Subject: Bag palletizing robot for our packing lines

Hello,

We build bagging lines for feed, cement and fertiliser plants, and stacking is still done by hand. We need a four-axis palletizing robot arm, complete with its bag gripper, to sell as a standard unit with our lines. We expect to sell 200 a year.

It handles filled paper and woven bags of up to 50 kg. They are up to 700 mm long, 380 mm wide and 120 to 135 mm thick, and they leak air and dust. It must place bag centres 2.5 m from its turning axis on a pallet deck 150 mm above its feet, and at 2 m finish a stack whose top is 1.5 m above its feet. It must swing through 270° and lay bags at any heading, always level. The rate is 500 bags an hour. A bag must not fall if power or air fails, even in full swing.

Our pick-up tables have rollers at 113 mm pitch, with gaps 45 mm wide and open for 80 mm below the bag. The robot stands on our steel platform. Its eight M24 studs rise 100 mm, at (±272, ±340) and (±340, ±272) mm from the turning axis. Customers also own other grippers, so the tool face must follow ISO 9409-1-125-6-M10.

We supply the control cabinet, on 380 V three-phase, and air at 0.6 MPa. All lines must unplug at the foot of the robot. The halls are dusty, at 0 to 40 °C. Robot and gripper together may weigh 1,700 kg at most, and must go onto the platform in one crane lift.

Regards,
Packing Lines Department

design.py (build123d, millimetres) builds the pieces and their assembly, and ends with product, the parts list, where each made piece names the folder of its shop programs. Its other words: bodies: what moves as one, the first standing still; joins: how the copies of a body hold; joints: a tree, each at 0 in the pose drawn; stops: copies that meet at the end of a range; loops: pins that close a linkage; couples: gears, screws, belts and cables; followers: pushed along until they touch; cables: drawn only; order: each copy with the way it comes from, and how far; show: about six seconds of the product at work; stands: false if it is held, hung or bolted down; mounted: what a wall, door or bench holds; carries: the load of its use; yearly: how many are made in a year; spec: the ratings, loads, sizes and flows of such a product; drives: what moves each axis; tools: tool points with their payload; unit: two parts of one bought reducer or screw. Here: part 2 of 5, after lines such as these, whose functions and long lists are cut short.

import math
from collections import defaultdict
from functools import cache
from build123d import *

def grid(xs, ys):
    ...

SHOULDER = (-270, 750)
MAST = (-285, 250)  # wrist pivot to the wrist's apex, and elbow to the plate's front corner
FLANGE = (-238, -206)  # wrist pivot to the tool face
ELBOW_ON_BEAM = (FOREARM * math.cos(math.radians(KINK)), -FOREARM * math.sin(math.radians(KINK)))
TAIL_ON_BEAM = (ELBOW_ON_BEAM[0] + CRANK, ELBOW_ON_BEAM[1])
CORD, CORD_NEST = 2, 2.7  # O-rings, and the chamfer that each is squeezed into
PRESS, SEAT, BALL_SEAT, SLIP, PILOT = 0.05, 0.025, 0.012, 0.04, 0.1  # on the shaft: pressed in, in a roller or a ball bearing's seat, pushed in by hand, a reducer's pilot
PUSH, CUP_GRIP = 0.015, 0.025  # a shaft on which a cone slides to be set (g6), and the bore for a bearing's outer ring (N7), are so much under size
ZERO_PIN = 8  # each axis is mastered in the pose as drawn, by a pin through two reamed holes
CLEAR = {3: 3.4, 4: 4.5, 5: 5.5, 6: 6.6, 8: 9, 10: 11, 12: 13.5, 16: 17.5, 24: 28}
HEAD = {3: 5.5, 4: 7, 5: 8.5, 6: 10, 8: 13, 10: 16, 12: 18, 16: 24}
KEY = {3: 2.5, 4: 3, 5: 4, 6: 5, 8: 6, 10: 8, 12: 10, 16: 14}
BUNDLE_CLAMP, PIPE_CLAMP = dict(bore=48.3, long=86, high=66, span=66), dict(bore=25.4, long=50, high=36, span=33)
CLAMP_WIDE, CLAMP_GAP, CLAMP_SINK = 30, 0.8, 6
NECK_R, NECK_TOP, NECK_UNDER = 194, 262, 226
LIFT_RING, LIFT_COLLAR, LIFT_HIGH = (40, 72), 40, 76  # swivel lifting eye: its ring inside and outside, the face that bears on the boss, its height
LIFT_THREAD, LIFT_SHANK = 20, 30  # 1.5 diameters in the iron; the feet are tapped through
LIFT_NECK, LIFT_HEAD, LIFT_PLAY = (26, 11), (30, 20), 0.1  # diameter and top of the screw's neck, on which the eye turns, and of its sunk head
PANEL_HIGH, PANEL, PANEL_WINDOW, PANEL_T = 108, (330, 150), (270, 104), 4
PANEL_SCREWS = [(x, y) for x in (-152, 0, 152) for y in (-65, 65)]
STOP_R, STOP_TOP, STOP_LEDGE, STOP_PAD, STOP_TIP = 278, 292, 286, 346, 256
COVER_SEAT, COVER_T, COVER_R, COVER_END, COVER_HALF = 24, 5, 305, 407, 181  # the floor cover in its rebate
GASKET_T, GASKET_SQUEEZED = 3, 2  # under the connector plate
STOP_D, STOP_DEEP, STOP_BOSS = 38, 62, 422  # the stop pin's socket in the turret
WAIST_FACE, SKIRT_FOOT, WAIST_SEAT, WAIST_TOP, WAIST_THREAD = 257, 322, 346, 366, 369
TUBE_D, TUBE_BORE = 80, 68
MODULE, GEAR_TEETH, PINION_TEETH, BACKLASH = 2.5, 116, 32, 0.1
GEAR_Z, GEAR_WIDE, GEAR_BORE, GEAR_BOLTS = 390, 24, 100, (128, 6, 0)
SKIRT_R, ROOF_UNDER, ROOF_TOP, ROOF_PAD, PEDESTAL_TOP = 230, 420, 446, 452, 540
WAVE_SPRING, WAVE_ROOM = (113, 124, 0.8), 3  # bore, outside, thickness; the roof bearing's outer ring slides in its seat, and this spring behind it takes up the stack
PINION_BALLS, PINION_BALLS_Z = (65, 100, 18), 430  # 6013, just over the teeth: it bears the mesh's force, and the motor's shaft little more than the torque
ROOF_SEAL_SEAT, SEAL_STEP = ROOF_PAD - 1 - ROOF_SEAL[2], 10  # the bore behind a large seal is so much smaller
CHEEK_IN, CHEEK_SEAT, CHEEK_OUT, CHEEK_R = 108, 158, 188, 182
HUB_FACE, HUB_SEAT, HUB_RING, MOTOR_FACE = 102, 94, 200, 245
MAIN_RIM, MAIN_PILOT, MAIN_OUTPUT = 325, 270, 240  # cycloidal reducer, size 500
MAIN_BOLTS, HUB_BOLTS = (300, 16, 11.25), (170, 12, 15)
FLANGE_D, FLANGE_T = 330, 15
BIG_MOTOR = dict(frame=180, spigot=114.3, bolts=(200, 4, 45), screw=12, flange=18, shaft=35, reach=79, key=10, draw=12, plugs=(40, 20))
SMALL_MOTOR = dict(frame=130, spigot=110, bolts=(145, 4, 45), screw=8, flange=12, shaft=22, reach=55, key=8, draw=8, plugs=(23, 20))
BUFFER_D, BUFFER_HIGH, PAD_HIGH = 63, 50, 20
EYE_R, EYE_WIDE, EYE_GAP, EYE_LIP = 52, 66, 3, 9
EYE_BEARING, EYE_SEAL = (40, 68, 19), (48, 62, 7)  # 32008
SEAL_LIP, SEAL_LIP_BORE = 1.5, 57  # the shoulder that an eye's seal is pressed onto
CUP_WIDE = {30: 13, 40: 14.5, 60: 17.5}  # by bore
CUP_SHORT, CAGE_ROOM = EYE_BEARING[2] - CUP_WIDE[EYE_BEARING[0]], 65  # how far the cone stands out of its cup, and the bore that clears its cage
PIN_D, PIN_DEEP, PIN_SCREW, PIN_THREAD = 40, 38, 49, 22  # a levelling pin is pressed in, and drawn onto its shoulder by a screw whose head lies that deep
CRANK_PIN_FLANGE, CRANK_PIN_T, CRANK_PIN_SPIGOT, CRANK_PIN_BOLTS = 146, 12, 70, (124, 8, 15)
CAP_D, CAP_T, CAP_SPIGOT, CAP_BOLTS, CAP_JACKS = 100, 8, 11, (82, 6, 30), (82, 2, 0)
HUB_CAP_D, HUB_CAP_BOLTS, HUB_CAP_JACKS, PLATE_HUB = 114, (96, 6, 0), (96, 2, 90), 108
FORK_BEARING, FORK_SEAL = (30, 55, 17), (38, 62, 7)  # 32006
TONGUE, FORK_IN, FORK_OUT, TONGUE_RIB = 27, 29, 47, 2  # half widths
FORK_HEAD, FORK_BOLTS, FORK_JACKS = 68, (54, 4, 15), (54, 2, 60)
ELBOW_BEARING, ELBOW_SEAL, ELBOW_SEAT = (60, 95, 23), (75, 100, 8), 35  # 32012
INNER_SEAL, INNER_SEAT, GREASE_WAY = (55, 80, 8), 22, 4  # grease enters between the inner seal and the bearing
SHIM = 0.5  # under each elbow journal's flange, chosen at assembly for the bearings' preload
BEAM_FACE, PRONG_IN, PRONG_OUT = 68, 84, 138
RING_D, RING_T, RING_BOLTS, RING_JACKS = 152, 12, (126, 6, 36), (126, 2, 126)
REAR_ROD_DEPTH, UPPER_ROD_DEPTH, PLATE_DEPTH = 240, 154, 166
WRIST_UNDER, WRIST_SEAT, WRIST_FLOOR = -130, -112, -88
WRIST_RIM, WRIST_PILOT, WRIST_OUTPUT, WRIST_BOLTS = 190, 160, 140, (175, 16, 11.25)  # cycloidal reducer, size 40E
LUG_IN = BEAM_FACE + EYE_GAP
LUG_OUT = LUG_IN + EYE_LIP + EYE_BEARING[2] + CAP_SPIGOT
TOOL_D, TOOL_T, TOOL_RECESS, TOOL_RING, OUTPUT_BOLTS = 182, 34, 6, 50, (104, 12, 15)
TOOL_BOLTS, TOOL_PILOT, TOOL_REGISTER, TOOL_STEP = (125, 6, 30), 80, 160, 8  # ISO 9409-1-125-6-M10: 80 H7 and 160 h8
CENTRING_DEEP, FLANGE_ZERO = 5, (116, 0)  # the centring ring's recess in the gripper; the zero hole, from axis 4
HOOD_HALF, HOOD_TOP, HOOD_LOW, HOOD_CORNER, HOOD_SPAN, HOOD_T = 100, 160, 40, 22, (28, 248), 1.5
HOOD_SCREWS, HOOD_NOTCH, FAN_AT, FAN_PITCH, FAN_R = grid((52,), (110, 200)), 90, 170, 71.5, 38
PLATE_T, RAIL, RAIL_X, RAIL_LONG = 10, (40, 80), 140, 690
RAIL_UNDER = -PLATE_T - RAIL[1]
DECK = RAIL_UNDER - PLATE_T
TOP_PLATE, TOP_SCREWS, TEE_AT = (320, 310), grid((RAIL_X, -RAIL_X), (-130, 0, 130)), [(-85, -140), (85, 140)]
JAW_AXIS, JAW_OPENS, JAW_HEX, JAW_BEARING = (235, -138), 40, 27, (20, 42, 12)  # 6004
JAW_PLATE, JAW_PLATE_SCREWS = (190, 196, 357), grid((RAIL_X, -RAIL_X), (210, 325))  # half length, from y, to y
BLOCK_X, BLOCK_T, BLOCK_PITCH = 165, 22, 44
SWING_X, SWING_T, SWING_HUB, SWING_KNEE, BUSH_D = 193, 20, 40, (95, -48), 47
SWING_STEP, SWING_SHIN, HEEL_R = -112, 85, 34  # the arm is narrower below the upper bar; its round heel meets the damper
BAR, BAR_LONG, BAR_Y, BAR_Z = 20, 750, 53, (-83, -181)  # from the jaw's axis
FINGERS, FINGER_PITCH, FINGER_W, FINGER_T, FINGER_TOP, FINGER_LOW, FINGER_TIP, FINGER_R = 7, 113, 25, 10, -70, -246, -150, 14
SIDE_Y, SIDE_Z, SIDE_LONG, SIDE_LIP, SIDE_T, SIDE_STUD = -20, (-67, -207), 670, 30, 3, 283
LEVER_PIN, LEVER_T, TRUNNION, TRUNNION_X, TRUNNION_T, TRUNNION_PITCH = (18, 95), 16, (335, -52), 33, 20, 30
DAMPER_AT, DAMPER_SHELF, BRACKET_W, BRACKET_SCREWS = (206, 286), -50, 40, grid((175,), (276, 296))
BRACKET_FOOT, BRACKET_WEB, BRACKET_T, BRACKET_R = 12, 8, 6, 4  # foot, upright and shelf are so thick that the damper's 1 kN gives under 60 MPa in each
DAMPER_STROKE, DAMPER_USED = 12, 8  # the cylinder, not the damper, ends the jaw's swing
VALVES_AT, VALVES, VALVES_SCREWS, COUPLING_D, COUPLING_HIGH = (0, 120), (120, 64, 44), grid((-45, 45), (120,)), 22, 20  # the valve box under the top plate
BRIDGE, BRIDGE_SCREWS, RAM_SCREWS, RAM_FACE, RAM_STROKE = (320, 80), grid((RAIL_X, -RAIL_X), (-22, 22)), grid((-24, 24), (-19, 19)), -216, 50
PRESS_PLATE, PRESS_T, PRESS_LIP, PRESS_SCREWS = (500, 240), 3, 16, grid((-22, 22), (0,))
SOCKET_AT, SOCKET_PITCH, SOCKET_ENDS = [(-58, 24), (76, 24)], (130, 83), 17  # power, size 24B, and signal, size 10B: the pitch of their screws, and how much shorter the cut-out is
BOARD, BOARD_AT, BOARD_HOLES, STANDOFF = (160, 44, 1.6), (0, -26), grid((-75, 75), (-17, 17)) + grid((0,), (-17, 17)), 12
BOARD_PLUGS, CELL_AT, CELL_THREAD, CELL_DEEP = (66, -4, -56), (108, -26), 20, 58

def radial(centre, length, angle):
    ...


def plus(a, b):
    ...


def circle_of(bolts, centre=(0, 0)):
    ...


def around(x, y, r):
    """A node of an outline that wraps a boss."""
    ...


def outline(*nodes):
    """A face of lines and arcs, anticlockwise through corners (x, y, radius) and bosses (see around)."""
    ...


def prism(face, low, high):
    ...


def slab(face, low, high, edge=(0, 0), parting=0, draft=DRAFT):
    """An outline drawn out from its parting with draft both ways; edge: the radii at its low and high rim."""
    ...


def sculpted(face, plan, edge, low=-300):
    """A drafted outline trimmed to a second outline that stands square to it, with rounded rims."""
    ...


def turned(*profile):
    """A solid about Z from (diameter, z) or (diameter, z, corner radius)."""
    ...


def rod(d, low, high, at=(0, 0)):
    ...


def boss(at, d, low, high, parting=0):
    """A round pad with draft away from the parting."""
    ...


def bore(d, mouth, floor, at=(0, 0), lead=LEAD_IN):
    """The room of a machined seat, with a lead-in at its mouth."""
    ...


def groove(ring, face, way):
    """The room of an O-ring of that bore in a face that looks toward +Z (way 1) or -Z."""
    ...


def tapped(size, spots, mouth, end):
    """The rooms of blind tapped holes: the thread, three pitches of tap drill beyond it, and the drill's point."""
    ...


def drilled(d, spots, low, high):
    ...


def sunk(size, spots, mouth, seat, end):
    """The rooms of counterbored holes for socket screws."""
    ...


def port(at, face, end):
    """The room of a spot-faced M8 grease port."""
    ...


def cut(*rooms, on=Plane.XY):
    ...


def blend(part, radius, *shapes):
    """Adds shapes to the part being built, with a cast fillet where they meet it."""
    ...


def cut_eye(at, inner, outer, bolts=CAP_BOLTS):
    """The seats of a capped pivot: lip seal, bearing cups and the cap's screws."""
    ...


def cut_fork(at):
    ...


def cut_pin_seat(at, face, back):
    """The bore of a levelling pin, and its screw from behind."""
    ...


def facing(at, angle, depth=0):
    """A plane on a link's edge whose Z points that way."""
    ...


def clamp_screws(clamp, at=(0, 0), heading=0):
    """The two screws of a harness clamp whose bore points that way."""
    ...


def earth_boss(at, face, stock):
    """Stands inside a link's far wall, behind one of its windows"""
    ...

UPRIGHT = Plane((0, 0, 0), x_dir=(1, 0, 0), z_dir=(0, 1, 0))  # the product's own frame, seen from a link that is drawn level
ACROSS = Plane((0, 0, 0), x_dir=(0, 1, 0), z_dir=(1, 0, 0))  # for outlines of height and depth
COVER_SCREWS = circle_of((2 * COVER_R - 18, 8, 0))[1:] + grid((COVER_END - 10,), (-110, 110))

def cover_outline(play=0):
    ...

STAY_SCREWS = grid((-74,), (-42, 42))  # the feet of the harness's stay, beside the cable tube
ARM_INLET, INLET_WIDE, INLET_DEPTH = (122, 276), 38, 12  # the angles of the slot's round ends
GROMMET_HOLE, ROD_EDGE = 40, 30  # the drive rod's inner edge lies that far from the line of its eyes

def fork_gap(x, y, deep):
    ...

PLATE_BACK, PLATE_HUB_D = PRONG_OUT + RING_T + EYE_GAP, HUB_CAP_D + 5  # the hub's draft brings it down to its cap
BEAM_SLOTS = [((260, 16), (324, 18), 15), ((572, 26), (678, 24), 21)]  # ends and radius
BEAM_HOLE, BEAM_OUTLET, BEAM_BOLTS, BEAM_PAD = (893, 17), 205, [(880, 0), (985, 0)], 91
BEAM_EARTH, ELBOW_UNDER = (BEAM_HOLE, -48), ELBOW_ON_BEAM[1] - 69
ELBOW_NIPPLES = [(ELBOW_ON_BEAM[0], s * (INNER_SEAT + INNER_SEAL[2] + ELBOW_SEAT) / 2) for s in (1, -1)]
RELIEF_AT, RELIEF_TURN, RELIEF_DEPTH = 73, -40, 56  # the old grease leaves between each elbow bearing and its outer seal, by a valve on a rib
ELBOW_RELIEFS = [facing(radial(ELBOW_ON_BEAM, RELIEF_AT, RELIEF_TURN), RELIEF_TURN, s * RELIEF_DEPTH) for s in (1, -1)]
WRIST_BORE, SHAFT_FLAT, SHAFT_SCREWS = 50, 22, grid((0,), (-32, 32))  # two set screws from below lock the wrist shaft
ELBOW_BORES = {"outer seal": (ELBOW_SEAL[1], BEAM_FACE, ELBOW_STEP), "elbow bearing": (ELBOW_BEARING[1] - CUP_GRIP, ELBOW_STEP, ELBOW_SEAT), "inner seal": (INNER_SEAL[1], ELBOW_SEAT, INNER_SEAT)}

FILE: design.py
@cache
def forearm_skin(stock=0):
    ex, ey = ELBOW_ON_BEAM
    side = outline(around(0, 0, 52), (300, -46, 2000), (760, -46, 3000), (ex - 100, -62, 90), around(ex, ey, 70), (ex + 105, -62, 70), (1490, -78, 200), around(*TAIL_ON_BEAM, 46), (1420, 62, 300), (600, 95, 5000), (220, 75, 2000))
    girth = [(-90, 64, 0), (1380, 64, 300), (1540, FORK_OUT - 2, 300), (1760, FORK_OUT - 2, 0)]
    with BuildPart() as arm:
        add(sculpted(side, Plane.XZ * outline(*[(x, -z, r) for x, z, r in girth], *girth[::-1]), 13))
        add([boss(at, d, -BEAM_FACE - stock, BEAM_FACE + stock) for at, d in (((0, 0), 76), (ELBOW_ON_BEAM, 124))])
        add(Pos(*ELBOW_ON_BEAM) * Rot(0, 0, RELIEF_TURN) * slab(outline((56, -18, 4), (RELIEF_AT + 1, -12, 4), (RELIEF_AT + 1, 12, 4), (56, 18, 4)), 2 - BEAM_FACE, BEAM_FACE - 2, (2, 2)))
        add(boss(TAIL_ON_BEAM, FORK_HEAD + 8, -FORK_OUT - stock, FORK_OUT + stock))
        add([UPRIGHT * turned((0, 76), (40, 76), (22 - 1.2 * stock, BEAM_PAD + stock), (0, BEAM_PAD + stock)).moved(Pos(*at)) for at in BEAM_BOLTS])
    return arm.part


@cache
def forearm_room(stock=0):
    """The hollow of the beam, its windows and the cable ways."""
    ex, ey = ELBOW_ON_BEAM
    side = outline((70, -38, 14), (300, -35, 2000), (760, -30, 3000), (ex - 100, -44, 90), (1480, -62, 60), (1526, -88, 12), (1526, -6, 12), (1414, 50, 200), (600, 84, 5000), (220, 64, 2000), (70, 47, 14))
    with BuildPart() as room:
        add(sculpted(side, Plane.XZ * outline((0, -54), (1370, -54, 300), (1540, -35), (1540, 35), (1370, 54, 300), (0, 54)), 8))
        add(slab(outline(around(ex, ey, 44), (ex + 44, -20, 10), (ex - 130, -20, 10)), 4 - INNER_SEAT, INNER_SEAT - 4, (6, 6)))
        add(rod(INNER_SEAL[1] - SEAL_STEP, -100, 100, ELBOW_ON_BEAM))
        add([prism(outline(around(*a, r), around(*b, r)), 40, 100) for a, b, r in BEAM_SLOTS] + [rod(50, 40, 100, BEAM_HOLE)])
        add(UPRIGHT * rod(GROMMET_HOLE, -90, -20, (BEAM_OUTLET, 0)))
        cut(earth_boss(*BEAM_EARTH, stock))
    return room.part


@cache
def make_forearm():
    with BuildPart() as arm:
        add(forearm_skin())
        cut(forearm_room(), fork_gap(*TAIL_ON_BEAM, 110))
        cut(bore(WRIST_BORE, BEAM_FACE, -BEAM_FACE), rod(8, -BEAM_FACE, BEAM_EARTH[1], BEAM_EARTH[0]))
        cut(*[bore(d, s * mouth, s * floor, ELBOW_ON_BEAM) for s in (1, -1) for d, mouth, floor in ELBOW_BORES.values()])
        cut(*[port(at, ELBOW_UNDER, ELBOW_UNDER + 16) for at in ELBOW_NIPPLES], *drilled(GREASE_WAY, ELBOW_NIPPLES, ELBOW_UNDER, ELBOW_ON_BEAM[1]), *drilled(12, SHAFT_SCREWS, -60, 0), on=UPRIGHT)
        for relief in ELBOW_RELIEFS:
            cut(*tapped(8, [(0, 0)], 0, -10), rod(GREASE_WAY, 0, -RELIEF_AT), on=relief)
        cut_fork(TAIL_ON_BEAM)
        cut(*drilled(8, BEAM_BOLTS, 60, BEAM_PAD), on=UPRIGHT)
    return arm.part


MAST_FACE, MAST_BACK = UPPER_ROD_DEPTH - EYE_WIDE / 2 - EYE_GAP, 56
AXIS_4, WRIST_PAD = (FLANGE[0], 0), (134, 42)  # the motor pad's side and corner
JUNCTION_SCREWS, JUNCTION_FACE = [(-120, -88), (-60, -88)], -LUG_OUT - CAP_T - 3
WRIST_NIPPLE, WRIST_PORT_END = (-270, -106), 40  # grease goes in on the near side and out on the far side


def wrist_chamber():
    return UPRIGHT * (Pos(*AXIS_4) * turned((0, -160), (WRIST_PILOT - 7, -160), (WRIST_PILOT - 10, WRIST_SEAT - 4, 3), (102, WRIST_SEAT - 4), (100, -70), (0, -70)))


@cache
def wrist_frame_skin(stock=0):
    face, middle = LUG_OUT - 3, 88
    side = outline((-317, -127, 16), (-92, -127, 80), (30, -64, 40), around(0, 0, 56), (-62, 68, 60), (-215, 196, 70), around(*MAST, 44), (-317, 190, 40))
    window = outline((-260, -66, 10), (-205, -66, 20), (-86, 4, 14), (-260, 158, 12))
    cheek = outline((-317, -127, 16), (-92, -127, 80), (30, -64, 40), around(0, 0, 56), (-90, -6, 60), (-200, -66, 30), (-317, -66, 12))
    with BuildPart() as frame:
        add(slab(side, LUG_IN, face, (8, 9), middle))
        cut(*[slab(window, *span, parting=middle, draft=-6) for span in ((LUG_IN - 1, middle), (middle, face + 1))])
        fillet([e for f in frame.faces().filter_by(Axis.Z) for w in f.inner_wires() for e in w.edges()], 7)
        add(slab(cheek, -face, -LUG_IN, (9, 8), -middle))
        add(prism(outline((-315, -125, 14), (-92, -125, 80), (-20, -88, 5), (-26, -74, 5), (-130, -100, 12), (-136, -68, 6), (-315, -68, 6)), -middle, middle))
        add(UPRIGHT * (Pos(*AXIS_4) * turned((0, WRIST_UNDER - stock), (198, WRIST_UNDER - stock), (206, -70, 6), (0, -70))))
        add([boss((0, 0), 2 * EYE_R + 2, middle, LUG_OUT + stock), boss((0, 0), 2 * EYE_R + 2, -LUG_OUT - stock, -middle)])
        blend(frame, 8, boss(MAST, 94, MAST_BACK, MAST_FACE + stock, middle))
        add([slab(outline(around(*WRIST_NIPPLE, 12), *[(*plus(WRIST_NIPPLE, (x, 18)), 4) for x in (24, -24)]), middle, LUG_OUT, (0, 2)), boss(WRIST_NIPPLE, 22, -LUG_OUT, -middle)] + [boss(at, 22, JUNCTION_FACE - stock, -middle) for at in JUNCTION_SCREWS])
        for side, corner, high, mode in ((138, 12, 40, Mode.SUBTRACT), (*WRIST_PAD, 2 + stock, Mode.ADD)):
            with BuildSketch(UPRIGHT.offset(WRIST_FLOOR - 2)):
                with Locations(AXIS_4):
                    RectangleRounded(side, side, corner)
            extrude(amount=high, mode=mode)
    return frame.part


@cache
def make_wrist_frame():
    with BuildPart() as frame:
        add(wrist_frame_skin())
        cut(wrist_chamber())
        for s in (1, -1):
            cut_eye((0, 0), s * LUG_IN, s * LUG_OUT, (*CAP_BOLTS[:2], 0))
        cut_pin_seat(MAST, MAST_FACE, MAST_BACK)
        cut(*tapped(6, JUNCTION_SCREWS, JUNCTION_FACE, JUNCTION_FACE + 14), UPRIGHT * rod(ZERO_PIN, WRIST_UNDER, WRIST_FLOOR, plus(AXIS_4, FLANGE_ZERO)))
        cut(*[port(WRIST_NIPPLE, s * LUG_OUT, s * WRIST_PORT_END) for s in (1, -1)])
        cut(bore(WRIST_PILOT, WRIST_UNDER, WRIST_SEAT, AXIS_4, CORD_NEST), bore(SMALL_MOTOR["spigot"], WRIST_FLOOR, WRIST_SEAT, AXIS_4, CORD_NEST), on=UPRIGHT)
        cut(*tapped(8, circle_of(WRIST_BOLTS, AXIS_4), WRIST_UNDER, WRIST_UNDER + 19), *tapped(8, circle_of(SMALL_MOTOR["bolts"], AXIS_4), WRIST_FLOOR, WRIST_FLOOR - 15), on=UPRIGHT)
    return frame.part


FLANGE_PILOT, FLANGE_ROOM, FLANGE_DOME, FLANGE_STEP = CHEEK_OUT + 6, 212, 232, 274
FLANGE_PORTS, FLANGE_JACKS = grid((0,), (104, -104)), circle_of((MAIN_BOLTS[0], 2, -45))


@cache
def motor_flange_casting(stock=0):
    foot, rim = CHEEK_OUT - stock, CHEEK_OUT + FLANGE_T + stock
    with BuildPart() as flange:
        add(turned((0, foot), (FLANGE_D + stock * 0.05, foot), (FLANGE_D - 0.75 - stock * 0.05, rim), (FLANGE_STEP + 1.4 * stock, rim), (FLANGE_STEP + 1.2 * stock, 209), (248, 211, 6), (244, FLANGE_DOME, 6), (0, FLANGE_DOME)))
        add(slab(outline(*[(x, y, 34) for x, y in ((-91, -91), (91, -91), (91, 91), (-91, 91))]), 220, MOTOR_FACE + stock))
        cut(turned((0, 180), (226, 180), (222, FLANGE_ROOM, 2), (108, FLANGE_ROOM), (106, 250), (0, 250)))
    return flange.part


@cache
def make_motor_flange():
    with BuildPart() as flange:
        add(motor_flange_casting())
        cut(bore(MAIN_PILOT, CHEEK_OUT, FLANGE_PILOT, lead=CORD_NEST), bore(BIG_MOTOR["spigot"], MOTOR_FACE, FLANGE_ROOM, lead=CORD_NEST))
        cut(*drilled(CLEAR[12], circle_of(MAIN_BOLTS), CHEEK_OUT, 210), *drilled(8, FLANGE_JACKS, CHEEK_OUT, 210))
        cut(*tapped(12, circle_of(BIG_MOTOR["bolts"]), MOTOR_FACE, MOTOR_FACE - 21), *[port(at, FLANGE_DOME, FLANGE_ROOM - 1) for at in FLANGE_PORTS])
    return flange.part


# ================================================================ Turned pieces
# A profile runs along Z as (diameter, z).
def threaded_end(seat, start, washer, thread, length=14):
    """A bearing seat, a relief and a fine thread for a slotted nut, whose tab washer lies at washer."""
    shoulder = washer - 4
    return [(seat, start), (seat, shoulder - 1), (seat - 2, shoulder), (thread - 2.4, shoulder), (thread - 2.4, shoulder + 3), (thread, shoulder + 3), (thread, shoulder + length - 1), (thread - 2, shoulder + length)]


def stub(face, wide, root=EYE_GAP, travel=0):
    """Seal land, bearing seat and thread for an eye of that width whose inner face lies at face. The cones slide on the seat; with travel, the inner one stays so far off the land."""
    land, seat = face + EYE_LIP - travel, EYE_BEARING[0] - PUSH
    return [(EYE_SEAL[0], face - root), (EYE_SEAL[0], land - 1), (EYE_SEAL[0] - 1, land), *threaded_end(seat, land, face + wide - CAP_SPIGOT, 35)]


def solid_of(profile, hole=0):
    return turned((hole, profile[0][1]), *profile, (hole, profile[-1][1]))


def keyway_of(profile):
    """The tab washer's slot in a threaded end: the radius of its floor, and where it starts and ends."""
    return profile[-2][0] / 2 - 3, profile[-5][1] + 3, profile[-1][1]


def washer_keyway(profile):
    floor, start, end = keyway_of(profile)
    return ACROSS * prism(outline(around(0, start, 3), around(0, end + 5, 3)), floor, floor + 10)


PIVOT_PIN = [(PIN_D - 1, -EYE_GAP - PIN_DEEP), (PIN_D + PRESS, 2 - EYE_GAP - PIN_DEEP), (PIN_D + PRESS, -EYE_GAP), *stub(0, EYE_WIDE)]
CRANK_PIN_BACK = -EYE_GAP - CRANK_PIN_T
CRANK_PIN = [(CRANK_PIN_SPIGOT - 1, CRANK_PIN_BACK - 25), (CRANK_PIN_SPIGOT + PRESS, CRANK_PIN_BACK - 23), (CRANK_PIN_SPIGOT + PRESS, CRANK_PIN_BACK), (CRANK_PIN_FLANGE, CRANK_PIN_BACK),
             (CRANK_PIN_FLANGE, -EYE_GAP - 1), (CRANK_PIN_FLANGE - 2, -EYE_GAP), (EYE_SEAL[0] + 5, -EYE_GAP), *stub(0, EYE_WIDE, 0)]
JOURNAL_STEP, JOURNAL_END, JOURNAL_FLANGE = ELBOW_SEAT + ELBOW_BEARING[2], INNER_SEAT + 1, PRONG_OUT + SHIM
ELBOW_JOURNAL = [(INNER_SEAL[0] - 2, JOURNAL_END), (INNER_SEAL[0], JOURNAL_END + 2), (INNER_SEAL[0], ELBOW_SEAT - 1), (ELBOW_BEARING[0] - 2, ELBOW_SEAT - 1),
                 (ELBOW_BEARING[0] - PUSH, ELBOW_SEAT), (ELBOW_BEARING[0] - PUSH, JOURNAL_STEP), (ELBOW_SEAL[0] - 1.5, JOURNAL_STEP), (ELBOW_SEAL[0] - SLIP, JOURNAL_STEP + 1.5),
                 (ELBOW_SEAL[0] - SLIP, JOURNAL_FLANGE), (RING_D, JOURNAL_FLANGE), (RING_D, PRONG_OUT + RING_T - 1), (RING_D - 2, PRONG_OUT + RING_T)]
ELBOW_STUB, JOURNAL_BORE = [*ELBOW_JOURNAL, *stub(PLATE_BACK, PLATE_HUB)], GROMMET_HOLE
WRIST_END, WRIST_COLLAR = stub(LUG_IN, LUG_OUT - LUG_IN, 0, 0.5), SEAL_LIP_BORE - 1  # the two nuts centre the wrist and set its bearings
WRIST_SHAFT = [*[(d, -z) for d, z in WRIST_END[::-1]], (WRIST_BORE - PUSH, -BEAM_FACE), (WRIST_BORE - PUSH, BEAM_FACE), (WRIST_COLLAR, BEAM_FACE), (WRIST_COLLAR, LUG_IN), *WRIST_END]
FORK_STACK = TONGUE_RIB + FORK_BEARING[2]
FORK_PIN = [(FORK_HEAD - 2, -FORK_OUT - CAP_T), (FORK_HEAD, 1 - FORK_OUT - CAP_T), (FORK_HEAD, -FORK_OUT), (FORK_SEAL[0] - SLIP, -FORK_OUT), (FORK_SEAL[0] - SLIP, -FORK_STACK - 1), (FORK_SEAL[0] - 1, -FORK_STACK),
            *threaded_end(FORK_BEARING[0] - PUSH, -FORK_STACK, FORK_OUT + 2, 25)]
CAP_LIFT = 0.1  # a cap's nose clamps the cups, and its rim stays so far off the eye
CAP_SINK, CAP_NOSE, SLEEVE_BORE = 5, CAP_SPIGOT + CUP_SHORT + CAP_LIFT, 60


@cache
def make_pivot_pin():
    with BuildPart() as pin:
        add(solid_of(PIVOT_PIN))
        cut(washer_keyway(PIVOT_PIN), *tapped(12, [(0, 0)], PIVOT_PIN[0][1], PIVOT_PIN[0][1] + PIN_THREAD))
    return pin.part


@cache
def make_crank_pin():
    with BuildPart() as pin:
        add(solid_of(CRANK_PIN))
        cut(washer_keyway(CRANK_PIN), *drilled(CLEAR[10], circle_of(CRANK_PIN_BOLTS), CRANK_PIN_BACK, 0))
    return pin.part


def ring_holes():
    return sunk(8, circle_of(RING_BOLTS), PRONG_OUT + RING_T, PRONG_OUT + 5, PRONG_OUT) + drilled(8, circle_of(RING_JACKS), PRONG_OUT, PRONG_OUT + RING_T)


@cache
def make_elbow_stub():
    with BuildPart() as shaft:
        add(solid_of(ELBOW_STUB))
        cut(washer_keyway(ELBOW_STUB), *ring_holes())
    return shaft.part


@cache
def make_elbow_journal():
    """Hollow, for the harness"""
    with BuildPart() as shaft:
        add(solid_of(ELBOW_JOURNAL, JOURNAL_BORE))
        cut(*ring_holes())
    return shaft.part


@cache
def make_wrist_shaft():
    with BuildPart() as shaft:
        add(solid_of(WRIST_SHAFT))
        cut(washer_keyway(WRIST_SHAFT), washer_keyway(WRIST_SHAFT).mirror(Plane.XY))
        with Locations(*[(SHAFT_FLAT + 5, 0, z) for _, z in SHAFT_SCREWS]):
            Box(10, WRIST_BORE, 12, mode=Mode.SUBTRACT)
    return shaft.part


@cache
def make_fork_pin():
    with BuildPart() as pin:
        add(solid_of(FORK_PIN))
        cut(washer_keyway(FORK_PIN), *sunk(5, circle_of(FORK_BOLTS), -FORK_OUT - CAP_T, CAP_SINK - FORK_OUT - CAP_T, -FORK_OUT))
        cut(*drilled(5, circle_of(FORK_JACKS), FORK_PIN[0][1], -FORK_OUT), *tapped(6, [(0, 0)], FORK_PIN[0][1], FORK_PIN[0][1] + 12))
    return pin.part


def bush_profile(outside, length):
    return [(outside - 1, 0), (outside, 0.5), (outside, length - 0.5), (outside - 1, length)]


FORK_COLLAR = (FORK_SEAL[0] - SLIP, FORK_BEARING[0] + 0.1, FORK_OUT + 2 - FORK_STACK)  # outside, bore, length
CUP_SLEEVE, LONG_SLEEVE = [(EYE_BEARING[1] - 0.1, SLEEVE_BORE, wide - EYE_LIP - 2 * EYE_BEARING[2] - CAP_SPIGOT) for wide in (EYE_WIDE, PLATE_HUB)]
CONE_SPACER, LONG_SPACER = [(47, EYE_BEARING[0] + 0.1, sleeve[2]) for sleeve in (CUP_SLEEVE, LONG_SLEEVE)]  # ground at assembly for 1 to 2 kN of preload; the nut clamps both cones on it


@cache
def bush(outside, hole, length):
    with BuildPart() as sleeve:
        add(solid_of(bush_profile(outside, length), hole))
    return sleeve.part


def make_fork_collar():
    return bush(*FORK_COLLAR)


def make_cup_sleeve():
    return bush(*CUP_SLEEVE)


def make_long_sleeve():
    return bush(*LONG_SLEEVE)


def make_cone_spacer():
    return bush(*CONE_SPACER)


def make_long_spacer():
    return bush(*LONG_SPACER)


CENTRING_RING = (TOOL_PILOT - PUSH, 68, TOOL_STEP + CENTRING_DEEP - 0.2)


def make_centring_ring():
    return bush(*CENTRING_RING)


def cap_profile(d):
    return [(EYE_BEARING[1] - 0.7, -CAP_NOSE), (EYE_BEARING[1] - 0.1, 1 - CAP_NOSE), (EYE_BEARING[1] - 0.1, 0), (d, 0), (d, CAP_T - 1), (d - 2, CAP_T)]


@cache
def cap(d, bolts, jacks):
    with BuildPart() as lid:
        add(solid_of(cap_profile(d)))
        cut(rod(CAGE_ROOM, -CAP_NOSE, 0), *sunk(6, circle_of(bolts), CAP_T, CAP_T - CAP_SINK, 0), *drilled(6, circle_of(jacks), 0, CAP_T))
    return lid.part


def make_pivot_cap():
    return cap(CAP_D, CAP_BOLTS, CAP_JACKS)


def make_elbow_cap():
    return cap(HUB_CAP_D, HUB_CAP_BOLTS, HUB_CAP_JACKS)


CABLE_TUBE = [(84, NECK_UNDER - 8), (86, NECK_UNDER - 7), (86, NECK_UNDER), (TUBE_D + PRESS, NECK_UNDER), (TUBE_D + PRESS, WAIST_FACE), (TUBE_D - SLIP, WAIST_FACE + 2), (TUBE_D - SLIP, ROOF_PAD + 4), (TUBE_D - 2, ROOF_PAD + 7)]
STOP_PIN = [(STOP_D - 4, STOP_TIP - STOP_PAD), (STOP_D - SLIP, STOP_TIP - STOP_PAD + 2), (STOP_D - SLIP, STOP_DEEP - 2), (STOP_D - 4, STOP_DEEP)]  # it holds the drive's peak torque; a crash at full speed bends it, and it is changed


@cache
def make_cable_tube():
    with BuildPart() as tube:
        add(solid_of(CABLE_TUBE, TUBE_BORE))
    return tube.part


@cache
def make_stop_pin():
    with BuildPart() as pin:
        add(solid_of(STOP_PIN))
        cut(*tapped(12, [(0, 0)], STOP_DEEP, STOP_DEEP - PIN_THREAD))
    return pin.part


TOOL_DOWEL, TOOL_SINK = (TOOL_BOLTS[0] / 2, 0), 11

TOOL_FLANGE = [(TOOL_REGISTER - 2, 0), (TOOL_REGISTER - SLIP, 1), (TOOL_REGISTER - SLIP, TOOL_STEP), (TOOL_D - 1, TOOL_STEP), (TOOL_D, TOOL_STEP + 0.5), (TOOL_D, TOOL_T - 0.5), (TOOL_D - 1, TOOL_T)]


@cache
def make_tool_flange():
    with BuildPart() as flange:
        add(solid_of(TOOL_FLANGE))
        cut(bore(WRIST_OUTPUT, TOOL_T, TOOL_T - TOOL_RECESS), groove(TOOL_RING, TOOL_T - TOOL_RECESS, 1), bore(TOOL_PILOT, 0, TOOL_STEP), rod(10, 0, TOOL_T, TOOL_DOWEL))
        cut(*sunk(10, circle_of(OUTPUT_BOLTS), 0, TOOL_SINK, TOOL_T), *tapped(10, circle_of(TOOL_BOLTS), 0, 18))
    return flange.part


def gear_outline(teeth):
    """Involute teeth of 20 degrees, the first on +X."""
    pitch_r, pressure = MODULE * teeth / 2, math.radians(20)
    base_r, root, tip = pitch_r * math.cos(pressure), pitch_r - 1.25 * MODULE, pitch_r + MODULE

    def flank(k, side, r):
        roll = math.acos(min(base_r / r, 1))
        half = (math.pi * MODULE / 2 - BACKLASH) / (2 * pitch_r) + math.tan(pressure) - pressure - math.tan(roll) + roll
        return radial((0, 0), r, 360 * k / teeth + side * math.degrees(half))

    edges, foot = [], pitch_r - 0.8 * MODULE
    for k in range(teeth):
        up, down = [flank(k, -1, r) for r in (root, foot, pitch_r, tip)], [flank(k, 1, r) for r in (tip, pitch_r, foot, root)]
        edges += [Edge.make_line(*up[:2]), Edge.make_three_point_arc(*up[1:]), Edge.make_line(up[3], down[0]), Edge.make_three_point_arc(*down[:3]), Edge.make_line(*down[2:]), Edge.make_line(down[3], flank(k + 1, -1, root))]
    return Face(Wire(edges))


GEAR_SINK, GEAR_HUB, GEAR_HIGH = 9, 107, ROOF_UNDER - GEAR_Z  # the hub is the shoulder of the roof bearing


@cache
def make_centre_gear():
    with BuildPart() as gear:
        extrude(gear_outline(GEAR_TEETH), GEAR_WIDE, dir=(0, 0, 1))
        add(rod(GEAR_HUB, GEAR_WIDE, GEAR_HIGH))
        cut(bore(GEAR_BORE, 0, GEAR_HIGH), *sunk(8, circle_of(GEAR_BOLTS), GEAR_WIDE, GEAR_WIDE - GEAR_SINK, 0))
    return gear.part


PINION_Z, PINION_WIDE, PINION_SHANK, PINION_MOUTH = GEAR_Z - 3, GEAR_WIDE + 6, 56, 46
PINION_LONG, PINION_STEP = PEDESTAL_TOP - 5 - PINION_Z, PEDESTAL_TOP - BIG_MOTOR["reach"] - 3 - PINION_Z
CIRCLIP, CIRCLIP_GROOVE = (62, 74, 2.5), 2.65  # DIN 471 for a 65 mm shaft: the groove's diameter, outside, thickness
PINION_SHOULDER = PINION_BALLS_Z - PINION_Z
PINION_CLIP = PINION_SHOULDER + PINION_BALLS[2]
PINION_HUB = [(72, PINION_WIDE), (72, PINION_SHOULDER), (PINION_BALLS[0] + BALL_SEAT, PINION_SHOULDER), (PINION_BALLS[0] + BALL_SEAT, PINION_CLIP + 8), (PINION_BALLS[0] - 2, PINION_CLIP + 9),
              (PINION_SHANK, PINION_CLIP + 16), (PINION_SHANK, PINION_LONG)]


def key_of(motor, low, high, over):
    """A parallel key to DIN 6885 on +X, or with more over the shaft its keyway."""
    return prism(outline((0, -motor["key"] / 2), (motor["shaft"] / 2 + over, -motor["key"] / 2), (motor["shaft"] / 2 + over, motor["key"] / 2), (0, motor["key"] / 2)), low, high)


@cache
def make_waist_pinion():
    with BuildPart() as pinion:
        extrude(gear_outline(PINION_TEETH), PINION_WIDE, dir=(0, 0, 1))
        add(solid_of(PINION_HUB))
        cut(Pos(0, 0, PINION_CLIP) * make_ring(*CIRCLIP[:2], CIRCLIP_GROOVE))
        cut(bore(BIG_MOTOR["shaft"], PINION_LONG, 0), bore(PINION_MOUTH, 0, PINION_STEP), key_of(BIG_MOTOR, 0, PINION_LONG, 3.3))
    return pinion.part


# ================================================================ Sheet pieces
def folded(thickness, radius, *points):
    """The section of a bent sheet that lies to the left of a line of points; radius is that inside each bend."""
    points = [Vector(p) for p in points]
    ways = [(b - a).normalized() for a, b in zip(points, points[1:])]
    right, left = [], []
    for p, a, b in zip(points, ways[:1] + ways, ways + ways[-1:]):
        turn = round(a.cross(b).Z, 6)
        q = p + Vector(-a.Y - b.Y, a.X + b.X) * (thickness / (1 + a.dot(b)))
        right.append((p.X, p.Y, bool(turn) * (radius + thickness * (turn > 0))))
        left.append((q.X, q.Y, bool(turn) * (radius + thickness * (turn < 0))))
    return outline(*right, *left[::-1])


HOOD_OUT = HOOD_HALF + HOOD_T
HOOD_LINE = [(HOOD_OUT, HOOD_LOW), (HOOD_OUT, HOOD_TOP - HOOD_CORNER), (HOOD_OUT - HOOD_CORNER, HOOD_TOP), (HOOD_CORNER - HOOD_OUT, HOOD_TOP), (-HOOD_OUT, HOOD_TOP - HOOD_CORNER), (-HOOD_OUT, HOOD_LOW)]
HOOD_NECK, HOOD_GAP = HOOD_OUT - HOOD_CORNER - 2, 4  # half the width of the end wall's bend, and its relief
HOOD_GLAND_Z, GLAND_HOLE, GUARD_T = 195, 12.3, 1.6
HOOD_GLAND = facing((HOOD_CORNER / 2 - HOOD_OUT, HOOD_TOP - HOOD_CORNER / 2), 135, HOOD_GLAND_Z)
FAN_SCREWS = grid((-FAN_PITCH / 2, FAN_PITCH / 2), (-FAN_PITCH / 2, FAN_PITCH / 2))


def hood_wall():
    top = HOOD_TOP - 2 * HOOD_T
    half = [(HOOD_OUT, HOOD_LOW), (HOOD_OUT, HOOD_TOP - HOOD_CORNER), (HOOD_OUT - HOOD_CORNER + 5, top - 2), (HOOD_NECK, top - 2), (HOOD_NECK, top)]
    with BuildSketch() as wall:
        add(outline(*half, *[(-x, y) for x, y in half[::-1]]))
        Circle(HOOD_NOTCH, mode=Mode.SUBTRACT)
        with Locations(*circle_of(BIG_MOTOR["bolts"])[:2]):
            Circle(11, mode=Mode.SUBTRACT)  # for the key that tightens the motor's screws
    return wall.sketch


def fan_grille():
    with BuildSketch() as grille:
        Circle(FAN_R)
        with Locations(*FAN_SCREWS):
            Circle(CLEAR[4] / 2)
    return grille.sketch


@cache
def make_fan_hood():
    start, end = HOOD_SPAN
    with BuildPart() as hood:
        add(prism(folded(HOOD_T, HOOD_T, *HOOD_LINE), start, end - HOOD_GAP))
        add(ACROSS * prism(folded(HOOD_T, HOOD_T, (HOOD_TOP, end - 10), (HOOD_TOP, end), (HOOD_TOP - 10, end)), -HOOD_NECK, HOOD_NECK))
        extrude(Pos(0, 0, end) * hood_wall(), HOOD_T, dir=(0, 0, -1))
        extrude(UPRIGHT * Pos(0, -FAN_AT, HOOD_TOP) * fan_grille(), 3, both=True, mode=Mode.SUBTRACT)
        cut(*drilled(CLEAR[5], HOOD_SCREWS, -110, 110), on=ACROSS)
        cut(rod(GLAND_HOLE, 1, -HOOD_T - 1), on=HOOD_GLAND)
    return hood.part


# The stay on the turret's roof carries the bundle's clamp over the cable tube, and the clamp from which the arm's conduit sets out
STAY_T, STAY_HALF, STAY_FORK = 5, 56, 28  # half its width, and half the gap by which its two feet clear the tube
STAY_FACE, ROOF_CLAMP, STAY_HEADING = -BUNDLE_CLAMP["high"] / 2, 484, 135
STAY_KNEE = (STAY_FACE, 526)
STAY_LINE = [(STAY_SCREWS[0][0] - 16, ROOF_PAD), (STAY_FACE, ROOF_PAD), STAY_KNEE, radial(STAY_KNEE, 40, STAY_HEADING)]
STAY_SEATS = [(clamp, Plane(at, x_dir=(*radial((0, 0), 1, heading), 0), z_dir=(*radial((0, 0), 1, heading - 90), 0))) for clamp, at, heading in
              ((BUNDLE_CLAMP, (STAY_FACE, ROOF_CLAMP, 0), 90), (PIPE_CLAMP, (*radial(STAY_KNEE, 24, STAY_HEADING), INLET_DEPTH), STAY_HEADING))]


def stay_outline(foot, top):
    """In height and depth."""
    low, high = (ROOF_CLAMP + s * CLAMP_WIDE / 2 for s in (-1, 1))
    far, near = (INLET_DEPTH + s * PIPE_CLAMP["long"] / 2 for s in (-1, 1))
    fork = [(foot, STAY_HALF, 0), (foot, STAY_FORK, 0), (low, STAY_FORK, 5)]
    return outline(*fork, *[(x, -y, r) for x, y, r in fork[::-1]], (high, -STAY_HALF, 8), (high, far, 8), (top, far), (top, near), (high, near, 8), (high, STAY_HALF, 8))


@cache
def make_harness_stay():
    with BuildPart() as stay:
        add(prism(folded(STAY_T, STAY_T, *STAY_LINE), -CHEEK_IN, CHEEK_IN))
        add(ACROSS * prism(stay_outline(ROOF_TOP, SHOULDER[1]), -100, 0), mode=Mode.INTERSECT)
        cut(*drilled(CLEAR[8], STAY_SCREWS, ROOF_TOP, ROOF_CLAMP), on=UPRIGHT)
        for clamp, seat in STAY_SEATS:
            cut(*drilled(6, clamp_screws(clamp), 1, -STAY_T - 1), on=seat)
    return stay.part


def socket_screws(pitch):
    return grid((-pitch / 2, pitch / 2), (-16, 16))


SOCKET_HOLES = [plus(at, p) for at, pitch in zip(SOCKET_AT, SOCKET_PITCH) for p in socket_screws(pitch)]
STANDOFF_HOLES = [plus(BOARD_AT, p) for p in BOARD_HOLES]


def panel_blank(*windows):
    """The connector plate's outline and screw holes; a window is its middle, size and corner."""
    with BuildSketch() as blank:
        RectangleRounded(*PANEL, 6)
        with Locations(*PANEL_SCREWS):
            Circle(CLEAR[6] / 2, mode=Mode.SUBTRACT)
        for at, size, corner in windows:
            with Locations(at):
                RectangleRounded(*size, corner, mode=Mode.SUBTRACT)
    return blank.sketch


SOCKET_CUTOUTS = [(at, (pitch - SOCKET_ENDS, 35), 2) for at, pitch in zip(SOCKET_AT, SOCKET_PITCH)]


@cache
def make_connector_plate():
    with BuildPart() as plate:
        extrude(panel_blank(*SOCKET_CUTOUTS), PANEL_T)
        cut(*drilled(4, SOCKET_HOLES, 0, PANEL_T), *drilled(4.2, STANDOFF_HOLES, 0, PANEL_T), rod(CELL_THREAD, 0, PANEL_T, CELL_AT))
    return plate.part


@cache
def make_panel_gasket():
    with BuildPart() as gasket:
        extrude(panel_blank(((0, 0), PANEL_WINDOW, 12)), GASKET_T)
    return gasket.part


@cache
def make_floor_cover():
    with BuildPart() as cover:
        add(prism(cover_outline(), 0, COVER_T))
        cut(*drilled(CLEAR[6], COVER_SCREWS, 0, COVER_T))
    return cover.part


@cache
def make_shim():
    with BuildPart() as shim:
        with BuildSketch():
            Circle(RING_D / 2)
            Circle(ELBOW_SEAL[0] / 2 + 0.5, mode=Mode.SUBTRACT)
            with Locations(*circle_of(RING_BOLTS), *circle_of(RING_JACKS)):
                Circle(CLEAR[8] / 2, mode=Mode.SUBTRACT)
        extrude(amount=SHIM)
    return shim.part


@cache
def make_base_board():
    with BuildPart() as board:
        with BuildSketch():
            Rectangle(*BOARD[:2])
            with Locations(*BOARD_HOLES):
                Circle(1.6, mode=Mode.SUBTRACT)
        extrude(amount=BOARD[2])
    return board.part


# ================================================================ Gripper
def rail_section():
    """Outline and voids of the 40 x 80 profile with 8 mm T-slots."""
    w, h = RAIL[0] / 2, RAIL[1] / 2
    slot = [(-4.1, 0), (-4.1, 4.3), (-10, 4.3), (-10, 6.8), (-4.6, 12.2), (4.6, 12.2), (10, 6.8), (10, 4.3), (4.1, 4.3), (4.1, 0)]
    rim = []
    for (c, s), half, out, slots in (((1, 0), w, h, [0]), ((0, 1), h, w, [-w, w]), ((-1, 0), w, h, [0]), ((0, -1), h, w, [-w, w])):
        side = [(1.5 - half, -out), *[(x + u, v - out) for x in slots for u, v in slot], (half - 1.5, -out)]
        rim += [(c * x - s * y, s * x + c * y) for x, y in side]
    middle = [(17.6, -7.6), (17.6, 7.6), (11, 7.6), (4.6, 13.4), (-4.6, 13.4), (-11, 7.6)]
    voids = [middle + [(-x, -y) for x, y in middle]] + [circle_of((6.8, 12, 0), (0, y)) for y in (-w, w)]
    return rim, voids + [circle_of((6.6, 4, 45), at) for at in grid((4.8 - w, w - 4.8), (4.8 - h, h - 4.8))]


@cache
def make_rail():
    rim, voids = rail_section()
    with BuildPart() as rail:
        add(prism(outline(*rim), -RAIL_LONG / 2, RAIL_LONG / 2))
        cut(*[prism(outline(*void), -RAIL_LONG / 2, RAIL_LONG / 2) for void in voids])
    return rail.part


@cache
def make_top_plate():
    with BuildPart() as plate:
        with BuildSketch():
            RectangleRounded(*TOP_PLATE, 5)
        extrude(amount=PLATE_T)
        for d, spots in ((CLEAR[10], circle_of(TOOL_BOLTS)), (10, [TOOL_DOWEL]), (CLEAR[8], TOP_SCREWS), (5, TEE_AT), (CLEAR[6], VALVES_SCREWS), (CLEAR[16], [VALVES_AT]), (ZERO_PIN, [FLANGE_ZERO])):
            cut(*drilled(d, spots, 0, PLATE_T))
        cut(bore(TOOL_PILOT, PLATE_T, PLATE_T - CENTRING_DEEP))
    return plate.part


def both_ends(spots):
    return [(s * x, y) for s in (1, -1) for x, y in spots]


BLOCK_SCREWS = both_ends([(BLOCK_X + BLOCK_T / 2, JAW_AXIS[0] + s * BLOCK_PITCH / 2) for s in (1, -1)])
TRUNNION_SCREWS = both_ends([(TRUNNION_X + TRUNNION_T / 2, TRUNNION[0] + s * TRUNNION_PITCH / 2) for s in (1, -1)])


@cache
def make_jaw_plate():
    x, near, far = JAW_PLATE
    with BuildPart() as plate:
        add(prism(outline((-x, near, 4), (-14, near, 4), (-14, 276, 10), (14, 276, 10), (14, near, 4), (x, near, 4), (x, far, 4), (-x, far, 4)), 0, PLATE_T))
        for d, spots in ((CLEAR[8], JAW_PLATE_SCREWS + BLOCK_SCREWS + both_ends(BRACKET_SCREWS)), (CLEAR[6], TRUNNION_SCREWS)):
            cut(*drilled(d, spots, 0, PLATE_T))
    return plate.part


@cache
def make_bridge():
    with BuildPart() as plate:
        with BuildSketch():
            RectangleRounded(*BRIDGE, 4)
        extrude(amount=PLATE_T)
        cut(*drilled(CLEAR[8], BRIDGE_SCREWS + RAM_SCREWS, 0, PLATE_T))
    return plate.part


BLOCK_TOP, BLOCK_R, BLOCK_HOLE = DECK - JAW_AXIS[1], 33, 36


def bearing_block_outline():
    return outline(around(0, 0, BLOCK_R), (BLOCK_R, BLOCK_TOP), (-BLOCK_R, BLOCK_TOP))


@cache
def make_bearing_block():
    with BuildPart() as block:
        add(prism(bearing_block_outline(), 0, BLOCK_T))
        cut(bore(JAW_BEARING[1] - CUP_GRIP, BLOCK_T, BLOCK_T - JAW_BEARING[2]), rod(BLOCK_HOLE, 0, BLOCK_T))
        cut(*tapped(8, grid((-BLOCK_PITCH / 2, BLOCK_PITCH / 2), (-BLOCK_T / 2,)), BLOCK_TOP, BLOCK_TOP - 17), on=UPRIGHT)
    return block.part


TRUNNION_FOOT, TRUNNION_BLOCK, TRUNNION_D = RAIL_UNDER - TRUNNION[1], (22, 16), 16  # half width, height over the pin


def trunnion_outline():
    half, top = TRUNNION_BLOCK
    return outline((-half, TRUNNION_FOOT), (half, TRUNNION_FOOT), (half, top, 4), (-half, top, 4))


@cache
def make_trunnion_block():
    with BuildPart() as block:
        add(prism(trunnion_outline(), 0, TRUNNION_T))
        cut(bore(TRUNNION_D, TRUNNION_T, 0))
        cut(*tapped(6, grid((-TRUNNION_PITCH / 2, TRUNNION_PITCH / 2), (-TRUNNION_T / 2,)), TRUNNION_FOOT, TRUNNION_FOOT + 13), on=UPRIGHT)
    return block.part


JAW_SHOULDER = BLOCK_X  # the blocks' seats open inward, so each bearing lies between this shoulder and its seat's floor
JAW_END = [(25, BLOCK_X - 2), (25, JAW_SHOULDER), (JAW_BEARING[0] + BALL_SEAT, JAW_SHOULDER), (JAW_BEARING[0] + BALL_SEAT, SWING_X + SWING_T - 1), (JAW_BEARING[0] - 2, SWING_X + SWING_T)]


def hexagon(flats):
    return outline(*circle_of((flats / math.cos(math.pi / 6), 6, 0)))


@cache
def make_jaw_shaft():
    with BuildPart() as shaft:
        add([prism(hexagon(JAW_HEX), 0, JAW_END[0][1]), solid_of(JAW_END)])
        mirror(about=Plane.XY)
    return shaft.part


def lever_outline():
    return outline((-26, -26, 14), (26, -26, 14), around(*LEVER_PIN, 13), (-26, 16, 30))


@cache
def make_jaw_lever():
    with BuildPart() as lever:
        add(prism(lever_outline(), 0, LEVER_T))
        cut(prism(hexagon(JAW_HEX + 0.1), 0, LEVER_T), rod(12, 0, LEVER_T, LEVER_PIN))
        cut(rod(8, -27, 0, (0, -LEVER_T / 2)), on=UPRIGHT)  # set screw
    return lever.part


DAMPER_LEVER = DAMPER_AT[1] - JAW_AXIS[0]
HEEL = radial((0, 0), DAMPER_LEVER, math.degrees(math.asin(DAMPER_USED / 2 / DAMPER_LEVER)) - JAW_OPENS)  # its centre stays under the damper all through the stroke, so it pushes along the rod


def swing_arm_outline():
    inner, foot = BAR_Y + BAR, BAR_Z[1] - 15
    shin = [(inner, -64, 8), (inner, foot, 4), (SWING_SHIN, foot, 4), (SWING_SHIN, SWING_STEP, 6), (SWING_KNEE[0], SWING_STEP + 12, 6)]
    return outline(around(0, 0, SWING_HUB), *shin, (*SWING_KNEE, 30), around(*HEEL, HEEL_R), (HEEL[0] - 1, HEEL[1] + HEEL_R + 1, 4))


@cache
def make_swing_arm():
    with BuildPart() as arm:
        add(prism(swing_arm_outline(), 0, SWING_T))
        cut(bore(BUSH_D, SWING_T, 0))
        cut(*drilled(CLEAR[8], grid(BAR_Z, (SWING_T / 2,)), BAR_Y, SWING_KNEE[0]), on=ACROSS)
    return arm.part


FINGER_X = [FINGER_PITCH * (k - (FINGERS - 1) / 2) for k in range(FINGERS)]
BAR_THREADS = both_ends([(SWING_X + SWING_T / 2, 0), (SIDE_STUD, 0)])


@cache
def make_finger_bar():
    with BuildPart() as bar:
        Box(BAR_LONG, BAR, BAR)
        with Locations(*grid(FINGER_X, (0,))):
            Hole(CLEAR[8] / 2)
        with Locations(*BAR_THREADS):
            Hole(8 / 2)
    return bar.part


FINGER_LINE, FINGER_NOSE = [(FINGER_TIP, FINGER_LOW), (BAR_Y, FINGER_LOW), (BAR_Y, FINGER_TOP)], (40, 6)  # the nose's length and half width


def finger_plan(start, end):
    half = [(start, FINGER_NOSE[1], 5), (start + FINGER_NOSE[0], FINGER_W / 2, 20), (end, FINGER_W / 2, 0)]
    return outline(*[(x, -y, r) for x, y, r in half], *half[::-1])


@cache
def make_finger():
    with BuildPart() as finger:
        add(prism(folded(FINGER_T, FINGER_R, *FINGER_LINE), -FINGER_W, FINGER_W))
        add(UPRIGHT * prism(finger_plan(FINGER_TIP, 100), FINGER_LOW - 1, 0), mode=Mode.INTERSECT)
        cut(*drilled(8, grid(BAR_Z, (0,)), 0, BAR_Y), on=ACROSS)
    return finger.part


SIDE_LINE = [(SIDE_Y + SIDE_LIP, SIDE_Z[0]), (SIDE_Y, SIDE_Z[0]), (SIDE_Y, SIDE_Z[1])]


@cache
def make_side_plate():
    with BuildPart() as plate:
        add(prism(folded(SIDE_T, SIDE_T, *SIDE_LINE), -SIDE_LONG / 2, SIDE_LONG / 2))
        cut(*drilled(CLEAR[8], grid(BAR_Z, (-SIDE_STUD, SIDE_STUD)), SIDE_Y, 0), on=ACROSS)
    return plate.part


PRESS_LINE = [(-PRESS_PLATE[1] / 2 - PRESS_LIP, PRESS_LIP), (-PRESS_PLATE[1] / 2, 0), (PRESS_PLATE[1] / 2, 0), (PRESS_PLATE[1] / 2 + PRESS_LIP, PRESS_LIP)]


@cache
def make_press_plate():
    with BuildPart() as plate:
        add(prism(folded(PRESS_T, PRESS_T + 1, *PRESS_LINE), -PRESS_PLATE[0] / 2, PRESS_PLATE[0] / 2))
        cut(*drilled(CLEAR[8], [at[::-1] for at in PRESS_SCREWS], 0, PRESS_T), on=UPRIGHT)
    return plate.part


BRACKET_THREADS = [(x, y - DAMPER_AT[1]) for x, y in BRACKET_SCREWS]
BRACKET_X = (RAIL_X + RAIL[0] / 2 + 1, JAW_PLATE[0] - 1, DAMPER_AT[0] + 22)  # heel, knee and tip


def bracket_outline():
    (heel, knee, tip), instep, under = BRACKET_X, RAIL_UNDER + BRACKET_FOOT, DAMPER_SHELF - BRACKET_T
    return outline((heel, RAIL_UNDER), (knee, RAIL_UNDER), (knee, under, BRACKET_R), (tip, under), (tip, DAMPER_SHELF), (knee - BRACKET_WEB, DAMPER_SHELF), (knee - BRACKET_WEB, instep, BRACKET_R), (heel, instep))


@cache
def make_damper_bracket():
    with BuildPart() as bracket:
        add(prism(bracket_outline(), -BRACKET_W / 2, BRACKET_W / 2))
        cut(*drilled(8, BRACKET_THREADS, DECK, DAMPER_SHELF), rod(14.5, DECK, 0, (DAMPER_AT[0], 0)), on=UPRIGHT)
    return bracket.part


# ================================================================ Bought parts, to their catalogue sizes
def shank(size, length):
    return [(0, -length), (size - 1, -length), (size, 0.5 - length), (size, 0)]


@cache
def make_screw(size, length):
    with BuildPart() as screw:
        add(turned(*shank(size, length), (HEAD[size], 0), (HEAD[size], 0.9 * size), (HEAD[size] - 0.18 * size, size), (0, size)))
        cut(prism(hexagon(KEY[size]), 0.45 * size, size))
    return screw.part


@cache
def make_button_screw(length):
    with BuildPart() as screw:
        add(turned(*shank(8, length), (14, 0), (14, 0.7), (11.5, 2.8), (6.4, 4.4), (0, 4.4)))
        cut(prism(hexagon(5), 1.8, 4.4))
    return screw.part


@cache
def make_set_screw(size, length):
    with BuildPart() as screw:
        add(turned(*shank(size, length), (0, 0)))
        cut(prism(hexagon(size / 2), -size / 2, 0))
    return screw.part


@cache
def make_nut(size, flats, high):
    with BuildPart() as nut:
        add(prism(hexagon(flats), 0, high))
        add(turned((size, 0), (flats - 0.2, 0), (1.2 * flats, 0.12 * high), (1.2 * flats, 0.88 * high), (flats - 0.2, high), (size, high)), mode=Mode.INTERSECT)
    return nut.part


@cache
def make_ring(inside, outside, high):
    return turned((inside, 0), (outside, 0), (outside, high), (inside, high))


@cache
def make_anchor():
    """The part of an anchor stud that stands above its platform."""
    return turned((0, 0), (24, 0), (24, 98), (20, 100), (0, 100))


@cache
def make_dowel():
    return turned((0, 0), (8, 0), (10, 1), (10, 23), (8, 24), (0, 24))


@cache
def make_eye_bolt(size, collar, hole, outside, length):
    with BuildPart() as eye:
        add(turned(*shank(size, length), (collar, 0), (collar, size / 4), (collar * 0.55, size * 0.8), (0, size * 0.8)))
        with Locations((0, 0, outside / 2 + size / 2)):
            Torus((hole + outside) / 4, (outside - hole) / 4, rotation=(90, 0, 0))
    return eye.part


@cache
def make_lifting_eye():
    """The forged ring of a swivel eye, which turns into the line of its sling."""
    (hole, outside), (neck, seat), (head, top) = LIFT_RING, LIFT_NECK, LIFT_HEAD
    middle = LIFT_HIGH - outside / 2
    with BuildPart() as eye:
        add(turned((0, 0), (LIFT_COLLAR, 0), (LIFT_COLLAR, 5), (head + 4, top), (0, top)))
        with Locations((0, 0, middle)):
            Torus((hole + outside) / 4, (outside - hole) / 4, rotation=(90, 0, 0))
        cut(rod(neck + LIFT_PLAY, 0, seat), rod(head + 1, seat - LIFT_PLAY, middle))
    return eye.part


@cache
def make_lifting_eye_screw():
    """Captive in its eye; its neck is tightened on the boss and leaves the eye free."""
    (neck, seat), (head, top) = LIFT_NECK, LIFT_HEAD
    with BuildPart() as screw:
        add(turned(*shank(LIFT_THREAD, LIFT_SHANK), (neck, 0), (neck, seat), (head, seat), (head, top - 1), (head - 2, top), (0, top)))
        cut(prism(hexagon(12), seat, top))
    return screw.part


@cache
def make_o_ring(d, cord=CORD):
    return Torus((d + cord) / 2, cord / 2)


@cache
def make_lip_seal(d, outside, wide):
    return turned((d + 3, 0), (outside, 0), (outside, wide), (outside - 3, wide), (outside - 3, 2), (d + 5, 2), (d + 4, wide - 1), (d - 0.3, wide - 1), (d - 0.3, wide - 3))


@cache
def make_cup(d, outside, wide):
    """The outer ring of a tapered roller bearing, its thick face on z = 0."""
    high = CUP_WIDE[d]
    return turned((0.82 * outside, 0), (outside, 0), (outside, high), ((0.82 + 0.11 * high / wide) * outside, high))


@cache
def make_cone(d, outside, wide):
    """Its inner ring with the rollers."""
    race = lambda z: outside * (0.82 + 0.11 * z / wide) - 0.08
    return turned((d, 0), (d + 7, 0), (d + 7, 1), (race(1), 1), (race(wide - 2), wide - 2), (0.8 * outside, wide - 2), (0.8 * outside, wide), (d, wide))


def ball_track(d, outside, wide, balls, play=0):
    """Between the rings of a ball bearing. Where the outer ring floats, the balls that keep it are drawn as a ridge of the inner one."""
    land = round(0.68 * d + 0.32 * outside) + play
    ridge = [(land, 0.25 * wide), (land + 0.4 * wide, 0.5 * wide), (land, 0.75 * wide)] if balls else []
    return [(land, 0), *ridge, (land, wide)]


@cache
def make_inner_ring(d, outside, wide, balls=False):
    return solid_of(ball_track(d, outside, wide, balls), d)


@cache
def make_outer_ring(d, outside, wide, balls=False):
    return turned((outside, 0), (outside, wide), *ball_track(d, outside, wide, balls, 0.1)[::-1])


@cache
def make_wave_spring():
    """Five waves, 7.5 high when free; drawn 0.2 into the ring that it presses."""
    inside, outside, thick = WAVE_SPRING
    rise = (WAVE_ROOM + 0.2 - thick) / 2
    rims = [Edge.make_spline([(*radial((0, 0), d / 2, turn), rise * (1 + math.cos(math.radians(5 * turn))) - 0.2) for turn in range(0, 360, 9)], periodic=True) for d in (inside, outside)]
    return Solid.extrude(Face.make_surface_from_curves(*rims), (0, 0, thick))


@cache
def make_circlip():
    with BuildPart() as clip:
        add(make_ring(*CIRCLIP))
        with Locations((CIRCLIP[0] / 2, 0)):
            Box(20, 8, 10, mode=Mode.SUBTRACT)
    return clip.part


@cache
def make_slotted_nut(thread, outside, high):
    with BuildPart() as nut:
        add(turned((thread, 0), (outside - 7, 0), (outside, 2), (outside, high), (thread, high)))
        with PolarLocations(outside / 2, 4):
            Box(4, 5, 2 * high, mode=Mode.SUBTRACT)
    return nut.part


@cache
def make_tab_washer(thread, outside):
    with BuildPart() as washer:
        with BuildSketch():
            Circle(outside / 2 - 5)
            with PolarLocations(outside / 2 - 4, 9):
                Rectangle(7.6, 4.5)
            Circle(thread / 2 + 0.1, mode=Mode.SUBTRACT)
            with Locations((thread / 2, 0)):
                Rectangle(5, 5.6)
        extrude(amount=1.25)
    return washer.part


@cache
def make_nipple():
    with BuildPart() as nipple:
        add(turned(*shank(8, 6), (5, 3), (4.5, 7), (6.5, 8.5), (4, 11), (0, 11)))
        add(prism(hexagon(10), 0, 4))
    return nipple.part


@cache
def make_relief_valve():
    with BuildPart() as valve:
        add([turned(*shank(8, 7), (8, 7), (5, 7), (5, 8), (0, 8)), prism(hexagon(10), 0, 5)])
        cut(rod(3, -7, 4))
    return valve.part


@cache
def make_vent_plug():
    with BuildPart() as plug:
        add(turned(*shank(8, 6), (12, 0), (12, 3), (0, 3)))
        cut(prism(hexagon(4), -1, 3))
    return plug.part


@cache
def make_earth_lug():
    with BuildPart() as lug:
        add([prism(outline(around(0, 0, 8), (16, -3), (16, 3)), 0, 1.5), ACROSS * rod(7, 12, 24, (0, 4))])
        cut(rod(8.4, 0, 2))
    return lug.part


@cache
def make_buffer(high):
    return turned(*shank(10, 16), (BUFFER_D, 0), (BUFFER_D - 1, high, 5), (0, high))
